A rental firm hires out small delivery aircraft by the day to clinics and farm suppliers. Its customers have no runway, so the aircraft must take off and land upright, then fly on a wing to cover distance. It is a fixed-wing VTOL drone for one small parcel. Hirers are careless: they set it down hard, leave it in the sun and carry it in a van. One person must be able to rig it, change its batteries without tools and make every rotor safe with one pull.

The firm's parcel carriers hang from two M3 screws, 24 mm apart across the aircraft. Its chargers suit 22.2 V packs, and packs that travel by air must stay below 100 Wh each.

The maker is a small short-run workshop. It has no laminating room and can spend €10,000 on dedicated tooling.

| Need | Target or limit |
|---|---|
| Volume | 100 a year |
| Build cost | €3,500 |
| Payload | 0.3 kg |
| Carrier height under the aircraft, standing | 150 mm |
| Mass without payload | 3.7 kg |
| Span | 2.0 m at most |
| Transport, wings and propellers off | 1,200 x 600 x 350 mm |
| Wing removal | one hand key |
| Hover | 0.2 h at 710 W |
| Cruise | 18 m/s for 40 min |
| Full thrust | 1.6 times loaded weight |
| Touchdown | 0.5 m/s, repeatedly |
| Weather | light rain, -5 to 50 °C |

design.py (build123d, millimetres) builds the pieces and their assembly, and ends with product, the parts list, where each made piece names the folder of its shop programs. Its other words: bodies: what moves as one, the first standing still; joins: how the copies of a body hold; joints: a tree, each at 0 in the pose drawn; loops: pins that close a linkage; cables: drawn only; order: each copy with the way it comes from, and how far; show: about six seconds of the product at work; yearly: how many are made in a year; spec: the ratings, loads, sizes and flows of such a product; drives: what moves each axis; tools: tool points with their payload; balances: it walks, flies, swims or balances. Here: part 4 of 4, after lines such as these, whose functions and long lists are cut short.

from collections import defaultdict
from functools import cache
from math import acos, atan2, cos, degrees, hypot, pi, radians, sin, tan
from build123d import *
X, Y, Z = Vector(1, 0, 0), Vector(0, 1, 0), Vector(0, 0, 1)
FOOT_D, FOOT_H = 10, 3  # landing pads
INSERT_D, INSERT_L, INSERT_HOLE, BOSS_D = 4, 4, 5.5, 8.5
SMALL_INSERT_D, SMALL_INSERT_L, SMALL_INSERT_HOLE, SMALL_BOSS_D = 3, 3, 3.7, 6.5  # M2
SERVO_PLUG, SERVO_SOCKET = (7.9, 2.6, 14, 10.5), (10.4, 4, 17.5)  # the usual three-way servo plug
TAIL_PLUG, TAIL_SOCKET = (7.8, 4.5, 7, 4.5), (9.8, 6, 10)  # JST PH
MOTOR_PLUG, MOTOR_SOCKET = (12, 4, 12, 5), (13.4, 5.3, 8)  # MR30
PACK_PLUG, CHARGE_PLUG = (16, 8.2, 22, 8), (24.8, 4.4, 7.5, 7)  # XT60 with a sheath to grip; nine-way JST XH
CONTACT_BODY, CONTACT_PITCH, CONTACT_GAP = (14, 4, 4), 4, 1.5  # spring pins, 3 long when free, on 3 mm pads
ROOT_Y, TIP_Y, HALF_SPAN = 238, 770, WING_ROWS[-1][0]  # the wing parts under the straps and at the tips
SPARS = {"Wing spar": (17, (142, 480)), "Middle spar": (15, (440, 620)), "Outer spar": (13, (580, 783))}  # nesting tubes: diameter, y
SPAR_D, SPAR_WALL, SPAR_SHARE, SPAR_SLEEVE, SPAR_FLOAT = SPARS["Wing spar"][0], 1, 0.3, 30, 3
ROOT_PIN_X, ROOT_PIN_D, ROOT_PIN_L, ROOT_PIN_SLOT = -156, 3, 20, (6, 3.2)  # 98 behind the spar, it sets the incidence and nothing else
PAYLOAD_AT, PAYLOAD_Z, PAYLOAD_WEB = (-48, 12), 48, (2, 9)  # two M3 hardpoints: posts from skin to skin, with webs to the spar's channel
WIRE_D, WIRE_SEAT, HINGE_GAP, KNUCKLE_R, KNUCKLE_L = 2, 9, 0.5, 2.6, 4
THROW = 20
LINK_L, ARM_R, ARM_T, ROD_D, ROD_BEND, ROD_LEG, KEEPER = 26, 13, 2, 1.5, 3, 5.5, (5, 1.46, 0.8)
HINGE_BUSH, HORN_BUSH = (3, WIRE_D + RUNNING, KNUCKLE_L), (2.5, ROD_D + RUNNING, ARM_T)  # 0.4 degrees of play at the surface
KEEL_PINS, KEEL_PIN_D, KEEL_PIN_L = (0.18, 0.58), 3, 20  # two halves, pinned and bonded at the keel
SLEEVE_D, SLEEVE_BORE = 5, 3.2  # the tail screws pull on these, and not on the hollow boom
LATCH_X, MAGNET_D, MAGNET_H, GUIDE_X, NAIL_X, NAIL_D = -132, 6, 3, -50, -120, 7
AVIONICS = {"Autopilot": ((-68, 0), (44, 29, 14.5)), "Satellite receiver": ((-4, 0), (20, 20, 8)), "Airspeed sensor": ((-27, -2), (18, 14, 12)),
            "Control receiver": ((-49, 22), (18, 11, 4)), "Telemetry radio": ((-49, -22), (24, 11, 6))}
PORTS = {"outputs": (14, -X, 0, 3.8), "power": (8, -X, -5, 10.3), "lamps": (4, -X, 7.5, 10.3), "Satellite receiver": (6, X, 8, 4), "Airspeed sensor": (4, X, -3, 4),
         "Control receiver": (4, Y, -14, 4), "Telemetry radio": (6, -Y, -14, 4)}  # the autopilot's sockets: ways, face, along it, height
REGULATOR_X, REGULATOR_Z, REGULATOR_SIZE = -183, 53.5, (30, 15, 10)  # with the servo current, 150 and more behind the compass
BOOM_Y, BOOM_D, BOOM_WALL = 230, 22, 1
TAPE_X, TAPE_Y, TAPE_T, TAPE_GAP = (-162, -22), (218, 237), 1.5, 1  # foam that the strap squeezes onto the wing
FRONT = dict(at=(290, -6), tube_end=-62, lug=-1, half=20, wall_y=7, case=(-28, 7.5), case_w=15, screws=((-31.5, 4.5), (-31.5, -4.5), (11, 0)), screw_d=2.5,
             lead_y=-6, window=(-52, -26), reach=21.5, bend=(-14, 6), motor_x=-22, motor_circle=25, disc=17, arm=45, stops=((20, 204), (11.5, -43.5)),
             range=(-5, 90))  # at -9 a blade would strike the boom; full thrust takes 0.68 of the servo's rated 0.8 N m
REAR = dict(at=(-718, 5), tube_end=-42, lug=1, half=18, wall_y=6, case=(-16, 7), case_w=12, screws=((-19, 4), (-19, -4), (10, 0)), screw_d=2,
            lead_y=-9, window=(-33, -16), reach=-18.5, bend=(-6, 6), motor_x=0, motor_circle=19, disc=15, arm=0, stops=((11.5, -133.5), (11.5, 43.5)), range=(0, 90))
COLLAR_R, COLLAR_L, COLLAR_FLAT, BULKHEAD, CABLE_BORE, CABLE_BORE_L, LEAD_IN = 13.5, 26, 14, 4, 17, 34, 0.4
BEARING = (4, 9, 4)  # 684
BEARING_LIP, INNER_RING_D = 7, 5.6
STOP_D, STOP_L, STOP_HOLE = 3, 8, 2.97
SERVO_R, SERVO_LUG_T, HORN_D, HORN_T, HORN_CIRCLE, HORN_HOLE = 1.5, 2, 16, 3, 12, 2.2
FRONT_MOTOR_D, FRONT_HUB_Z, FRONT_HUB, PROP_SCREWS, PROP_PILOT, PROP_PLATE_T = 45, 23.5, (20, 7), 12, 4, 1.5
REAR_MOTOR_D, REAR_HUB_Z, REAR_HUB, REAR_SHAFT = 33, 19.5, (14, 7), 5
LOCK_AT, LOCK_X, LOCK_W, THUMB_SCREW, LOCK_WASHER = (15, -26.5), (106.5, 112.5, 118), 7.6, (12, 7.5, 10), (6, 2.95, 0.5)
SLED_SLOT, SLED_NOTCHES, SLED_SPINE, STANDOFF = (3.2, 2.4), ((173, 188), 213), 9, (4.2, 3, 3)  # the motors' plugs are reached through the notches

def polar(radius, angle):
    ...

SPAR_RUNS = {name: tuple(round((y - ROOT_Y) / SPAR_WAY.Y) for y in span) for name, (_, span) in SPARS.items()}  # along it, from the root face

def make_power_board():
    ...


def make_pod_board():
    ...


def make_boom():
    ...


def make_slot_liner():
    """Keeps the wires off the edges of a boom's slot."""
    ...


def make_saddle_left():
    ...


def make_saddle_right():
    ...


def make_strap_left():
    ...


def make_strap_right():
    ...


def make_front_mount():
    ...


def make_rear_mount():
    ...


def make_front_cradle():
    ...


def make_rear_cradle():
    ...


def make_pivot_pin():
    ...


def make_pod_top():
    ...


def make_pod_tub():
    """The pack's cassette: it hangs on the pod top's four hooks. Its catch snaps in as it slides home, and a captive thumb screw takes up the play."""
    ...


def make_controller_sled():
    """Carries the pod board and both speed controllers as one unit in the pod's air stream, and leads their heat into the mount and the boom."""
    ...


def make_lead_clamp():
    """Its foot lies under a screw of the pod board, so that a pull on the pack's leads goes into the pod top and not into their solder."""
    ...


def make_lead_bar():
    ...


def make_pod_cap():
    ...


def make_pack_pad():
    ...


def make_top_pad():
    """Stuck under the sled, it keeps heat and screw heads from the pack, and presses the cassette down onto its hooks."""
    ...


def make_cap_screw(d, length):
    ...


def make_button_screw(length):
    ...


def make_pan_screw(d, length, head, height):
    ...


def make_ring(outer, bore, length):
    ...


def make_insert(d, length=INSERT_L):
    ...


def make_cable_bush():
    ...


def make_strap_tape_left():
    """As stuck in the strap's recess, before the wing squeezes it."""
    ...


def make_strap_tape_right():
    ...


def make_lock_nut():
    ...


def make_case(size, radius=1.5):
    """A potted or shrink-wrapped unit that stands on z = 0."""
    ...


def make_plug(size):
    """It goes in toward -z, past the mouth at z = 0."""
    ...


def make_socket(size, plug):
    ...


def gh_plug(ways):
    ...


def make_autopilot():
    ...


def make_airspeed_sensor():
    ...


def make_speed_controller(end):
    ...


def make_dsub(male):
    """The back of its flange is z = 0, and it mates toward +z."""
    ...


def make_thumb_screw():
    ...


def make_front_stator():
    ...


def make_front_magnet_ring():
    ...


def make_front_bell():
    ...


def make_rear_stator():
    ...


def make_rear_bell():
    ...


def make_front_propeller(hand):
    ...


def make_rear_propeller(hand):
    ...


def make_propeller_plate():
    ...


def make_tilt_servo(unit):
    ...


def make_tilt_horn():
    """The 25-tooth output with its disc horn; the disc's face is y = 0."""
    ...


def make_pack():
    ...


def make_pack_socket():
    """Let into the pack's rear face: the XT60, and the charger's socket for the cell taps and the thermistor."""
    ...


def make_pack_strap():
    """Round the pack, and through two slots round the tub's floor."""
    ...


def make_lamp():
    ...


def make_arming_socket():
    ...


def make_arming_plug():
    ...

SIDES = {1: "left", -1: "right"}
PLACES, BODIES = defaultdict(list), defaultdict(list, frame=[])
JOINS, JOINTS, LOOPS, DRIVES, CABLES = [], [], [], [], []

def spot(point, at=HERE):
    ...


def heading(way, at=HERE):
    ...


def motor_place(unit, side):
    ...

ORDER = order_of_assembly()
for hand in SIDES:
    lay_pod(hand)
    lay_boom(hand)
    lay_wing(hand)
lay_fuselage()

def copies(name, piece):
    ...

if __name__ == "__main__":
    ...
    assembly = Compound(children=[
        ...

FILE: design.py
        *copies("Power board", make_power_board()),  # Power board
        *copies("Pod board", make_pod_board()),  # Pod board
        *copies("Autopilot", make_autopilot()),  # Autopilot
        *copies("Plug GH4", make_plug(gh_plug(4))),  # Plug GH4
        *copies("Plug GH6", make_plug(gh_plug(6))),  # Plug GH6
        *copies("Plug GH8", make_plug(gh_plug(8))),  # Plug GH8
        *copies("Plug GH14", make_plug(gh_plug(14))),  # Plug GH14
        *copies("Satellite receiver", make_case(AVIONICS["Satellite receiver"][1])),  # Satellite receiver
        *copies("Airspeed sensor", make_airspeed_sensor()),  # Airspeed sensor
        *copies("Control receiver", make_case(AVIONICS["Control receiver"][1])),  # Control receiver
        *copies("Telemetry radio", make_case(AVIONICS["Telemetry radio"][1])),  # Telemetry radio
        *copies("Servo regulator", make_case(REGULATOR_SIZE)),  # Servo regulator
        *copies("Status lamp", make_lamp()),  # Status lamp
        *copies("Arming socket", make_arming_socket()),  # Arming socket
        *copies("Arming plug", make_arming_plug()),  # Arming plug
        *copies("Wing plug", make_dsub(True)),  # Wing plug
        *copies("Boom socket", make_dsub(False)),  # Boom socket
        *copies("Servo plug", make_plug(SERVO_PLUG)),  # Servo plug
        *copies("Servo socket", make_socket(SERVO_SOCKET, SERVO_PLUG)),  # Servo socket
        *copies("Tail plug", make_plug(TAIL_PLUG)),  # Tail plug
        *copies("Tail socket", make_socket(TAIL_SOCKET, TAIL_PLUG)),  # Tail socket
        *copies("Motor plug", make_plug(MOTOR_PLUG)),  # Motor plug
        *copies("Motor socket", make_socket(MOTOR_SOCKET, MOTOR_PLUG)),  # Motor socket
        *copies("Boom", make_boom()),  # Boom
        *copies("Slot liner", make_slot_liner()),  # Slot liner
        *copies("Boom sleeve", make_ring(SLEEVE_D, SLEEVE_BORE, BOOM_D)),  # Boom sleeve
        *copies("Saddle left", make_saddle_left()),  # Saddle left
        *copies("Saddle right", make_saddle_right()),  # Saddle right
        *copies("Strap left", make_strap_left()),  # Strap left
        *copies("Strap right", make_strap_right()),  # Strap right
        *copies("Strap tape left", make_strap_tape_left()),  # Strap tape left
        *copies("Strap tape right", make_strap_tape_right()),  # Strap tape right
        *copies("Controller sled", make_controller_sled()),  # Controller sled
        *copies("Standoff", make_ring(*STANDOFF)),  # Standoff
        *copies("Lead clamp", make_lead_clamp()),  # Lead clamp
        *copies("Lead bar", make_lead_bar()),  # Lead bar
        *copies("Rear speed controller", make_speed_controller("Rear")),  # Rear speed controller
        *copies("Front speed controller", make_speed_controller("Front")),  # Front speed controller
        *copies("Pod top", make_pod_top()),  # Pod top
        *copies("Pod tub", make_pod_tub()),  # Pod tub
        *copies("Pod cap", make_pod_cap()),  # Pod cap
        *copies("Thumb screw", make_thumb_screw()),  # Thumb screw
        *copies("Retaining washer", make_ring(*LOCK_WASHER)),  # Retaining washer
        *copies("Pack pad", make_pack_pad()),  # Pack pad
        *copies("Top pad", make_top_pad()),  # Top pad
        *copies("Battery pack", make_pack()),  # Battery pack
        *copies("Pack socket", make_pack_socket()),  # Pack socket
        *copies("Pack plug", make_plug(PACK_PLUG)),  # Pack plug
        *copies("Pack strap", make_pack_strap()),  # Pack strap
        *copies("Front mount", make_front_mount()),  # Front mount
        *copies("Rear mount", make_rear_mount()),  # Rear mount
        *copies("Front cradle", make_front_cradle()),  # Front cradle
        *copies("Rear cradle", make_rear_cradle()),  # Rear cradle
        *copies("Pivot pin", make_pivot_pin()),  # Pivot pin
        *copies("Bearing outer ring", make_ring(BEARING[1], INNER_RING_D + 0.4, BEARING[2])),  # Bearing outer ring
        *copies("Bearing inner ring", make_ring(INNER_RING_D, BEARING[0], BEARING[2])),  # Bearing inner ring
        *copies("Stop dowel", make_ring(STOP_D, 0, STOP_L)),  # Stop dowel
        *copies("Cable bush", make_cable_bush()),  # Cable bush
        *copies("Front tilt servo", make_tilt_servo(FRONT)),  # Front tilt servo
        *copies("Front tilt horn", make_tilt_horn()),  # Front tilt horn
        *copies("Rear tilt servo", make_tilt_servo(REAR)),  # Rear tilt servo
        *copies("Rear tilt horn", make_tilt_horn()),  # Rear tilt horn
        *copies("Front motor stator", make_front_stator()),  # Front motor stator
        *copies("Front motor ring", make_front_magnet_ring()),  # Front motor ring
        *copies("Front motor bell", make_front_bell()),  # Front motor bell
        *copies("Rear motor stator", make_rear_stator()),  # Rear motor stator
        *copies("Rear motor bell", make_rear_bell()),  # Rear motor bell
        *copies("Front propeller CCW", make_front_propeller(1)),  # Front propeller CCW
        *copies("Front propeller CW", make_front_propeller(-1)),  # Front propeller CW
        *copies("Rear propeller CCW", make_rear_propeller(1)),  # Rear propeller CCW
        *copies("Rear propeller CW", make_rear_propeller(-1)),  # Rear propeller CW
        *copies("Propeller plate", make_propeller_plate()),  # Propeller plate
        *copies("Lock nut M5", make_lock_nut()),  # Lock nut M5
        *copies("Insert M3", make_insert(3)),  # Insert M3
        *copies("Insert M2.5", make_insert(2.5)),  # Insert M2.5
        *copies("Insert M2", make_insert(2, SMALL_INSERT_L)),  # Insert M2
        *copies("Cap screw M2.5x10", make_cap_screw(2.5, 10)),  # Cap screw M2.5x10
        *copies("Cap screw M3x8", make_cap_screw(3, 8)),  # Cap screw M3x8
        *copies("Cap screw M3x12", make_cap_screw(3, 12)),  # Cap screw M3x12
        *copies("Cap screw M3x45", make_cap_screw(3, 45)),  # Cap screw M3x45
        *copies("Cap screw M2.5x6", make_cap_screw(2.5, 6)),  # Cap screw M2.5x6
        *copies("Cap screw M2x6", make_cap_screw(2, 6)),  # Cap screw M2x6
        *copies("Button screw M3x5", make_button_screw(5)),  # Button screw M3x5
        *copies("Button screw M3x6", make_button_screw(6)),  # Button screw M3x6
        *copies("Button screw M3x10", make_button_screw(10)),  # Button screw M3x10
        *copies("Button screw M3x12", make_button_screw(12)),  # Button screw M3x12
        *copies("Pan screw M2x5", make_pan_screw(2, 5, 4, 1.6)),  # Pan screw M2x5
        *copies("Pan screw M2x4", make_pan_screw(2, 4, 4, 1.6)),  # Pan screw M2x4
        *copies("Pan screw M2x8", make_pan_screw(2, 8, 4, 1.6)),  # Pan screw M2x8
    ])


def made(names, material, finish):
    return {name: {"folder": name.lower().replace(" ", "_"), "material": material, "finish": finish} for name in names}


def both(*names):
    return [f"{name} {side}" for name in names for side in SIDES.values()]


def bought(what, finish, material, grams, threads=None):
    return {"bought": what, "finish": finish, "material": material, "grams": grams, **({"threads": threads} if threads else {})}


def carbon_tube(name):
    d, (start, end) = SPARS[name][0], SPAR_RUNS[name]
    grams = round(pi * (d - SPAR_WALL) * SPAR_WALL * (end - start) * 1.55e-3)
    return bought(f"telescopic carbon fibre tube {d} x {d - 2 * SPAR_WALL}, roll-wrapped, {end - start} long", BLACK, "carbon fibre", grams)


def thread(d, pitch, start, way, length, male=False):
    return {"male": male, "d": d, "pitch": pitch, "from": list(start), "to": list(Vector(start) + way * length)}


def base_threads(unit):
    return [thread(3, 0.5, (*polar(unit["motor_circle"] / 2, 45 + 90 * k), 0), Z, 4.5) for k in range(4)]


def both_sides(moves):
    return {f"{side} {joint}": value for joint, value in moves.items() for side in SIDES.values()}


CARBON, ORANGE, BLACK, BLUE = "#262626 paint", "#f7941d paint", "black plastic", "#2b55b0 anodised aluminium"
ALUMINIUM, SHEET = "aluminium 6061-T6", "aluminium 5052-H32"
FRONT_MOTOR = "brushless outrunner motor 4108, 380 rpm/V, 22.2 V, 24 A peak"
REAR_MOTOR = "brushless outrunner motor 2808, 700 rpm/V, 22.2 V, 15 A peak"
FRONT_SERVO = "digital metal-gear servo 15 mm, 7.4 V, 2.2 N m, with disc horn"
REAR_SERVO = "digital metal-gear servo 12 mm, 7.4 V, 0.9 N m, with disc horn"
FLAT_SERVO = "digital metal-gear wing servo 8 mm, 7.4 V, 0.45 N m, with arm"
PACK = "lithium polymer battery 22.2 V 4000 mAh 30 C with protection, 60 A fuse, thermistor, XT60 socket and balance socket"
HORN_THREADS = [thread(2, 0.4, (x, 0, z), -Y, HORN_T) for x, z in (polar(HORN_CIRCLE / 2, 45 + 90 * k) for k in range(4))]

product = {
    "name": "Twin-boom tilt-rotor VTOL drone",
    "yearly": 100,
    "pieces": {
        **made(["Centre wing", "Spar cover", "Fin tip", *both("Wing panel", "Wing tip", "Aileron", "Tail", "Elevator")], "PA12", CARBON),
        **made(["Fuselage", "Canopy", "Tail pad", *both("Saddle", "Strap", "Tail block")], "PA12", ORANGE),
        **made(["Pod top", "Pod tub", "Pod cap", "Slot liner", "Lead clamp", "Lead bar"], "PA12", "#2b2b2b plastic"),
        **made(["Nose cap"], "PA12", "#9a9ca3 plastic"),
        **made(["Boom", "Front mount", "Rear mount"], ALUMINIUM, "#222222 anodised aluminium"),
        **made(["Front cradle", "Rear cradle"], SHEET, BLUE),
        **made(["Centre spar", "Controller sled", "Propeller plate"], ALUMINIUM, "aluminium"),
        **made(["Pivot pin"], ALUMINIUM, BLUE),
        **made(["Aileron wire", "Elevator wire"], "stainless steel 304", "stainless steel"),
        **made(["Pushrod"], "stainless spring steel 301", "stainless steel"),
        **made(["Avionics tray", "Servo cover"], "ABS", BLACK),
        **made(["Pack pad", "Top pad"], "foam", "dark grey foam"),
        **made(["Power board", "Pod board"], "FR4", "green"),
        **{name: carbon_tube(name) for name in SPARS},
        "Boom sleeve": bought(f"round spacer {SLEEVE_D} x {SLEEVE_BORE} x {BOOM_D}", "aluminium", "aluminium", 0.7),
        **{name: bought(f"self-adhesive foam tape {TAPE_T} thick, {TAPE_Y[1] - TAPE_Y[0]} wide", "dark grey foam", "foam", 0.6) for name in both("Strap tape")},
        "Front motor stator": bought(FRONT_MOTOR, "aluminium", "aluminium", 58, base_threads(FRONT)),
        "Front motor ring": bought(FRONT_MOTOR, "#333333 paint", "steel", 32),
        "Front motor bell": bought(FRONT_MOTOR, "aluminium", "aluminium", 13, [thread(3, 0.5, (k * PROP_SCREWS / 2, 0, FRONT_HUB_Z), -Z, 5) for k in (1, -1)]),
        "Rear motor stator": bought(REAR_MOTOR, "#8a8486 paint", "aluminium", 30, base_threads(REAR)),
        "Rear motor bell": bought(REAR_MOTOR, "#151515 paint", "steel", 24, [thread(REAR_SHAFT, 0.8, (0, 0, REAR_HUB_Z + 14.5), -Z, 9, True)]),
        **{f"Front propeller {hand}": bought(f"carbon propeller 14.5 x 7.5 in, {hand}", "#3a3a3a plastic", "carbon fibre", 27) for hand in ("CW", "CCW")},
        **{f"Rear propeller {hand}": bought(f"three-blade propeller 9 x 4.5 in, {hand}", "#f7941d plastic", "PA6-GF30", 12) for hand in ("CW", "CCW")},
        "Front tilt servo": bought(FRONT_SERVO, "#2a2a2a paint", "aluminium", 38),
        "Front tilt horn": bought(FRONT_SERVO, "aluminium", "aluminium", 3, HORN_THREADS),
        "Rear tilt servo": bought(REAR_SERVO, "#7fb2dc paint", "aluminium", 19),
        "Rear tilt horn": bought(REAR_SERVO, "aluminium", "aluminium", 3, HORN_THREADS),
        "Surface servo": bought(FLAT_SERVO, "#8fc3ea paint", "aluminium", 9),
        "Surface servo arm": bought(FLAT_SERVO, BLACK, "PA6-GF30", 0.5),
        "Rod keeper": bought(f"toothed push-on retaining washer for a {ROD_D} mm shaft", "stainless steel", "stainless steel", 0.05),
        "Hinge bush": bought(f"brass bush {WIRE_D} x {HINGE_BUSH[0]} x {HINGE_BUSH[2]}", "brass", "brass", 0.13),
        "Horn bush": bought(f"brass bush {ROD_D} x {HORN_BUSH[0]} x {HORN_BUSH[2]}", "brass", "brass", 0.05),
        "Thumb screw": bought(f"knurled thumb screw DIN 464 M3x{THUMB_SCREW[2]}", "stainless steel", "stainless steel", 3.5,
                              [thread(3, 0.5, (0, 0, -THUMB_SCREW[2]), Z, THUMB_SCREW[2], True)]),
        "Retaining washer": bought("nylon retaining washer for an M3 screw", "white plastic", "PA6", 0.02),
        "Wing plug": bought("D-sub DA-15 plug with solder cups, 5 A a contact", "zinc steel", "steel", 6),
        "Boom socket": bought("D-sub DA-15 socket with solder cups, 5 A a contact", "zinc steel", "steel", 6),
        "Servo plug": bought("three-way servo plug 3 A", BLACK, "PA6", 0.4),
        "Servo socket": bought("three-way servo lead socket 3 A", BLACK, "PA6", 0.7),
        "Tail plug": bought("JST PH three-way plug 2 A", "white plastic", "PA6", 0.2),
        "Tail socket": bought("JST PH three-way in-line socket 2 A", "white plastic", "PA6", 0.4),
        "Motor plug": bought("MR30 three-pole plug 30 A", "yellow plastic", "PA6", 1.3),
        "Motor socket": bought("MR30 three-pole in-line socket 30 A", BLACK, "PA6", 1.3),
        "Root pins": bought(f"three-pole spring-pin connector 3 A, {CONTACT_PITCH} mm pitch, 2.5 mm stroke", BLACK, "PA6", 0.6),
        "Root pads": bought(f"three-pole gold pad connector 3 A, {CONTACT_PITCH} mm pitch", BLACK, "PA6", 0.6),
        **{f"Plug GH{ways}": bought(f"JST GH {ways}-way plug 1 A", "white plastic", "PA6", round(0.03 * ways, 2)) for ways, *_ in PORTS.values()},
        "Cable bush": bought(f"rubber cable grommet for a {CABLE_BORE} mm hole", "black rubber", "rubber", 0.6),
        "Front speed controller": bought("brushless speed controller 40 A, 6 cells, with current limit and MR30 socket", BLACK, "FR4", 13),
        "Rear speed controller": bought("brushless speed controller 25 A, 6 cells, with current limit and MR30 socket", BLACK, "FR4", 7),
        "Battery pack": bought(PACK, "#3c5a8a plastic", "lithium polymer", 556),
        "Pack socket": bought(PACK, "yellow plastic", "PA6", 4),
        "Pack plug": bought("XT60 plug 60 A with sheath", "yellow plastic", "PA6", 4.5),
        "Pack strap": bought("hook-and-loop battery strap 16 x 200", "black fabric", "fabric", 3),
        "Autopilot": bought("autopilot 5 V 2 W with inertial sensor, barometer, 12 outputs and JST GH sockets", "#4a4f57 plastic", "ABS", 22),
        "Satellite receiver": bought("GNSS receiver with compass and patch antenna, 5 V", "#c9b48a plastic", "FR4", 8),
        "Airspeed sensor": bought("differential pressure sensor module with two hose ports, 5 V", BLACK, "FR4", 4),
        "Control receiver": bought("radio control receiver 2.4 GHz with chip antenna, 5 V", "#2f6b3f plastic", "FR4", 2),
        "Telemetry radio": bought("telemetry radio 868 MHz with helical antenna, 5 V", "#2f6b3f plastic", "FR4", 3),
        "Servo regulator": bought("switching regulator 22.2 V to 7.4 V 10 A", "#3c5a8a plastic", "FR4", 11),
        "Pitot tube": bought("pitot-static tube 4 mm with two hose spigots", "aluminium", "aluminium", 2),
        "Status lamp": bought("blue LED indicator lamp 8 mm, 5 V, with resistor", "#8fc3ea plastic", "PC", 2),
        "Arming socket": bought("XT30 socket, female, with sunk contacts", BLACK, "PA6", 1),
        "Arming plug": bought("XT30 arming loop plug with grip, the main switch", "#f7941d plastic", "PA6", 2),
        "Tray damper": bought("hollow silicone damping ball 9 mm, 30 Shore A, 0.6 N/mm", "black rubber", "silicone", 0.3),
        "Bearing outer ring": {"bought": "BEARING 684"},
        "Bearing inner ring": {"bought": "BEARING 684"},
        "Stop dowel": {"bought": f"ISO2338 {STOP_D}x{STOP_L}"},
        "Keel pin": {"bought": f"ISO2338 {KEEL_PIN_D}x{KEEL_PIN_L}"},
        "Incidence pin": {"bought": f"ISO2338 {ROOT_PIN_D}x{ROOT_PIN_L}"},
        "Standoff": {"bought": f"STANDOFF M{STANDOFF[1]}x{STANDOFF[2]}"},
        "Magnet": {"bought": f"MAGNET {MAGNET_D}x{MAGNET_H}"},
        "Landing pad": {"bought": f"FOOT {FOOT_D}x{FOOT_H}"},
        "Lock nut M5": {"bought": "ISO7040 M5"},
        **{f"Insert {size}": {"bought": f"INSERT {size}x{INSERT_L}"} for size in ("M2.5", "M3")},

        "Insert M2": {"bought": f"INSERT M2x{SMALL_INSERT_L}"},
        **{f"Cap screw {size}": {"bought": f"ISO4762 {size}", "finish": "stainless steel"} for size in ("M3x8", "M3x12", "M3x45", "M2x6", "M2.5x6", "M2.5x10")},
        **{f"Button screw {size}": {"bought": f"ISO7380 {size}", "finish": "stainless steel"} for size in ("M3x5", "M3x6", "M3x10", "M3x12")},
        **{f"Pan screw {size}": {"bought": f"ISO7045 {size}", "finish": "stainless steel"} for size in ("M2x4", "M2x5", "M2x8")},
    },
    "bodies": BODIES,
    # The front strap screws reach into the booms and clock them. Every screw in metal goes in with threadlocker.
    "joins": JOINS,
    # The ranges are the autopilot's; two dowels stop each cradle 1.5 to 3 degrees further on.
    "joints": JOINTS,
    "loops": LOOPS,
    # The rear rotors' cant outweighs the rotors' torque: the mixer yaws the nose right by speeding up the left rear and right front ones.
    "drives": DRIVES,
    "tools": [{"on": "Centre wing-1", "at": spot((PAYLOAD_AT[0], 0, PAYLOAD_Z)), "payload_kg": 0.3}],
    "balances": True,
    # 22.2 V, 17 A in hover and 41 A peak in each pod: its own fused pack, through the pod board's shunt and transistor switch, to the bulk
    #   capacitors, the front speed controller (limited to 24 A, 14 AWG) and the rear one (15 A, 16 AWG); three phase wires to each motor, the rear
    #   ones through an extension in the boom with an MR30 at each end.
    #   The arming plug holds both switches on by drawing 14 mA from each through a core of its loom; pulled, it cuts every drive. A leak of
    #   over 2 kOhm, as through rain, leaves them off, and both kinds of board are varnished.
    # 22.2 V, 4 A: a fused feed from each pod board, joined by ideal diodes on the power board, so that neither pack can charge the other.
    # 7.4 V, 10 A: the servo regulator, through the power board and the looms to four tilt, two aileron and two elevator servos.
    # 5 V, 2 A: the power board's converter, with each pack's current and voltage, to the autopilot, which feeds satellite receiver and compass,
    #   control receiver, telemetry radio, airspeed sensor and both status lamps; its twelve outputs return to the power board.
    "cables": CABLES,
    "order": ORDER,
    "show": [
        {"move": both_sides({"front rotor": 720, "rear rotor": 1080}), "seconds": 1.5, "steady": True},
        {"move": both_sides({"front rotor": 1440, "rear rotor": 2160, "front tilt": 90, "rear tilt": 90}), "seconds": 2, "steady": True},
        {"move": both_sides({"front rotor": 1800, "rear rotor": 2880, "aileron servo": THROW, "elevator servo": -THROW}), "seconds": 0.8, "steady": True},
        {"move": both_sides({"front rotor": 2160, "rear rotor": 3600, "aileron servo": -THROW, "elevator servo": THROW}), "seconds": 0.8, "steady": True},
        {"move": both_sides({"front rotor": 2880, "rear rotor": 4680, "front tilt": 0, "rear tilt": 0, "aileron servo": 0, "elevator servo": 0}), "seconds": 1.5, "steady": True},
    ],
    "spec": {"grams": 3700, "size": [None, 2 * HALF_SPAN, None], "volts": 22.2, "watts": 710, "run_hours": 0.2,
             "loads": [{"on": "Front motor bell-1", "newtons": 29, "way": heading(Z)},
                       {"on": "Rear motor bell-1", "newtons": 13, "way": heading(-Z, motor_place(REAR, 1))},
                       {"joint": "left front tilt", "newton_metres": 2.2}, {"joint": "left rear tilt", "newton_metres": 0.9}]},
}
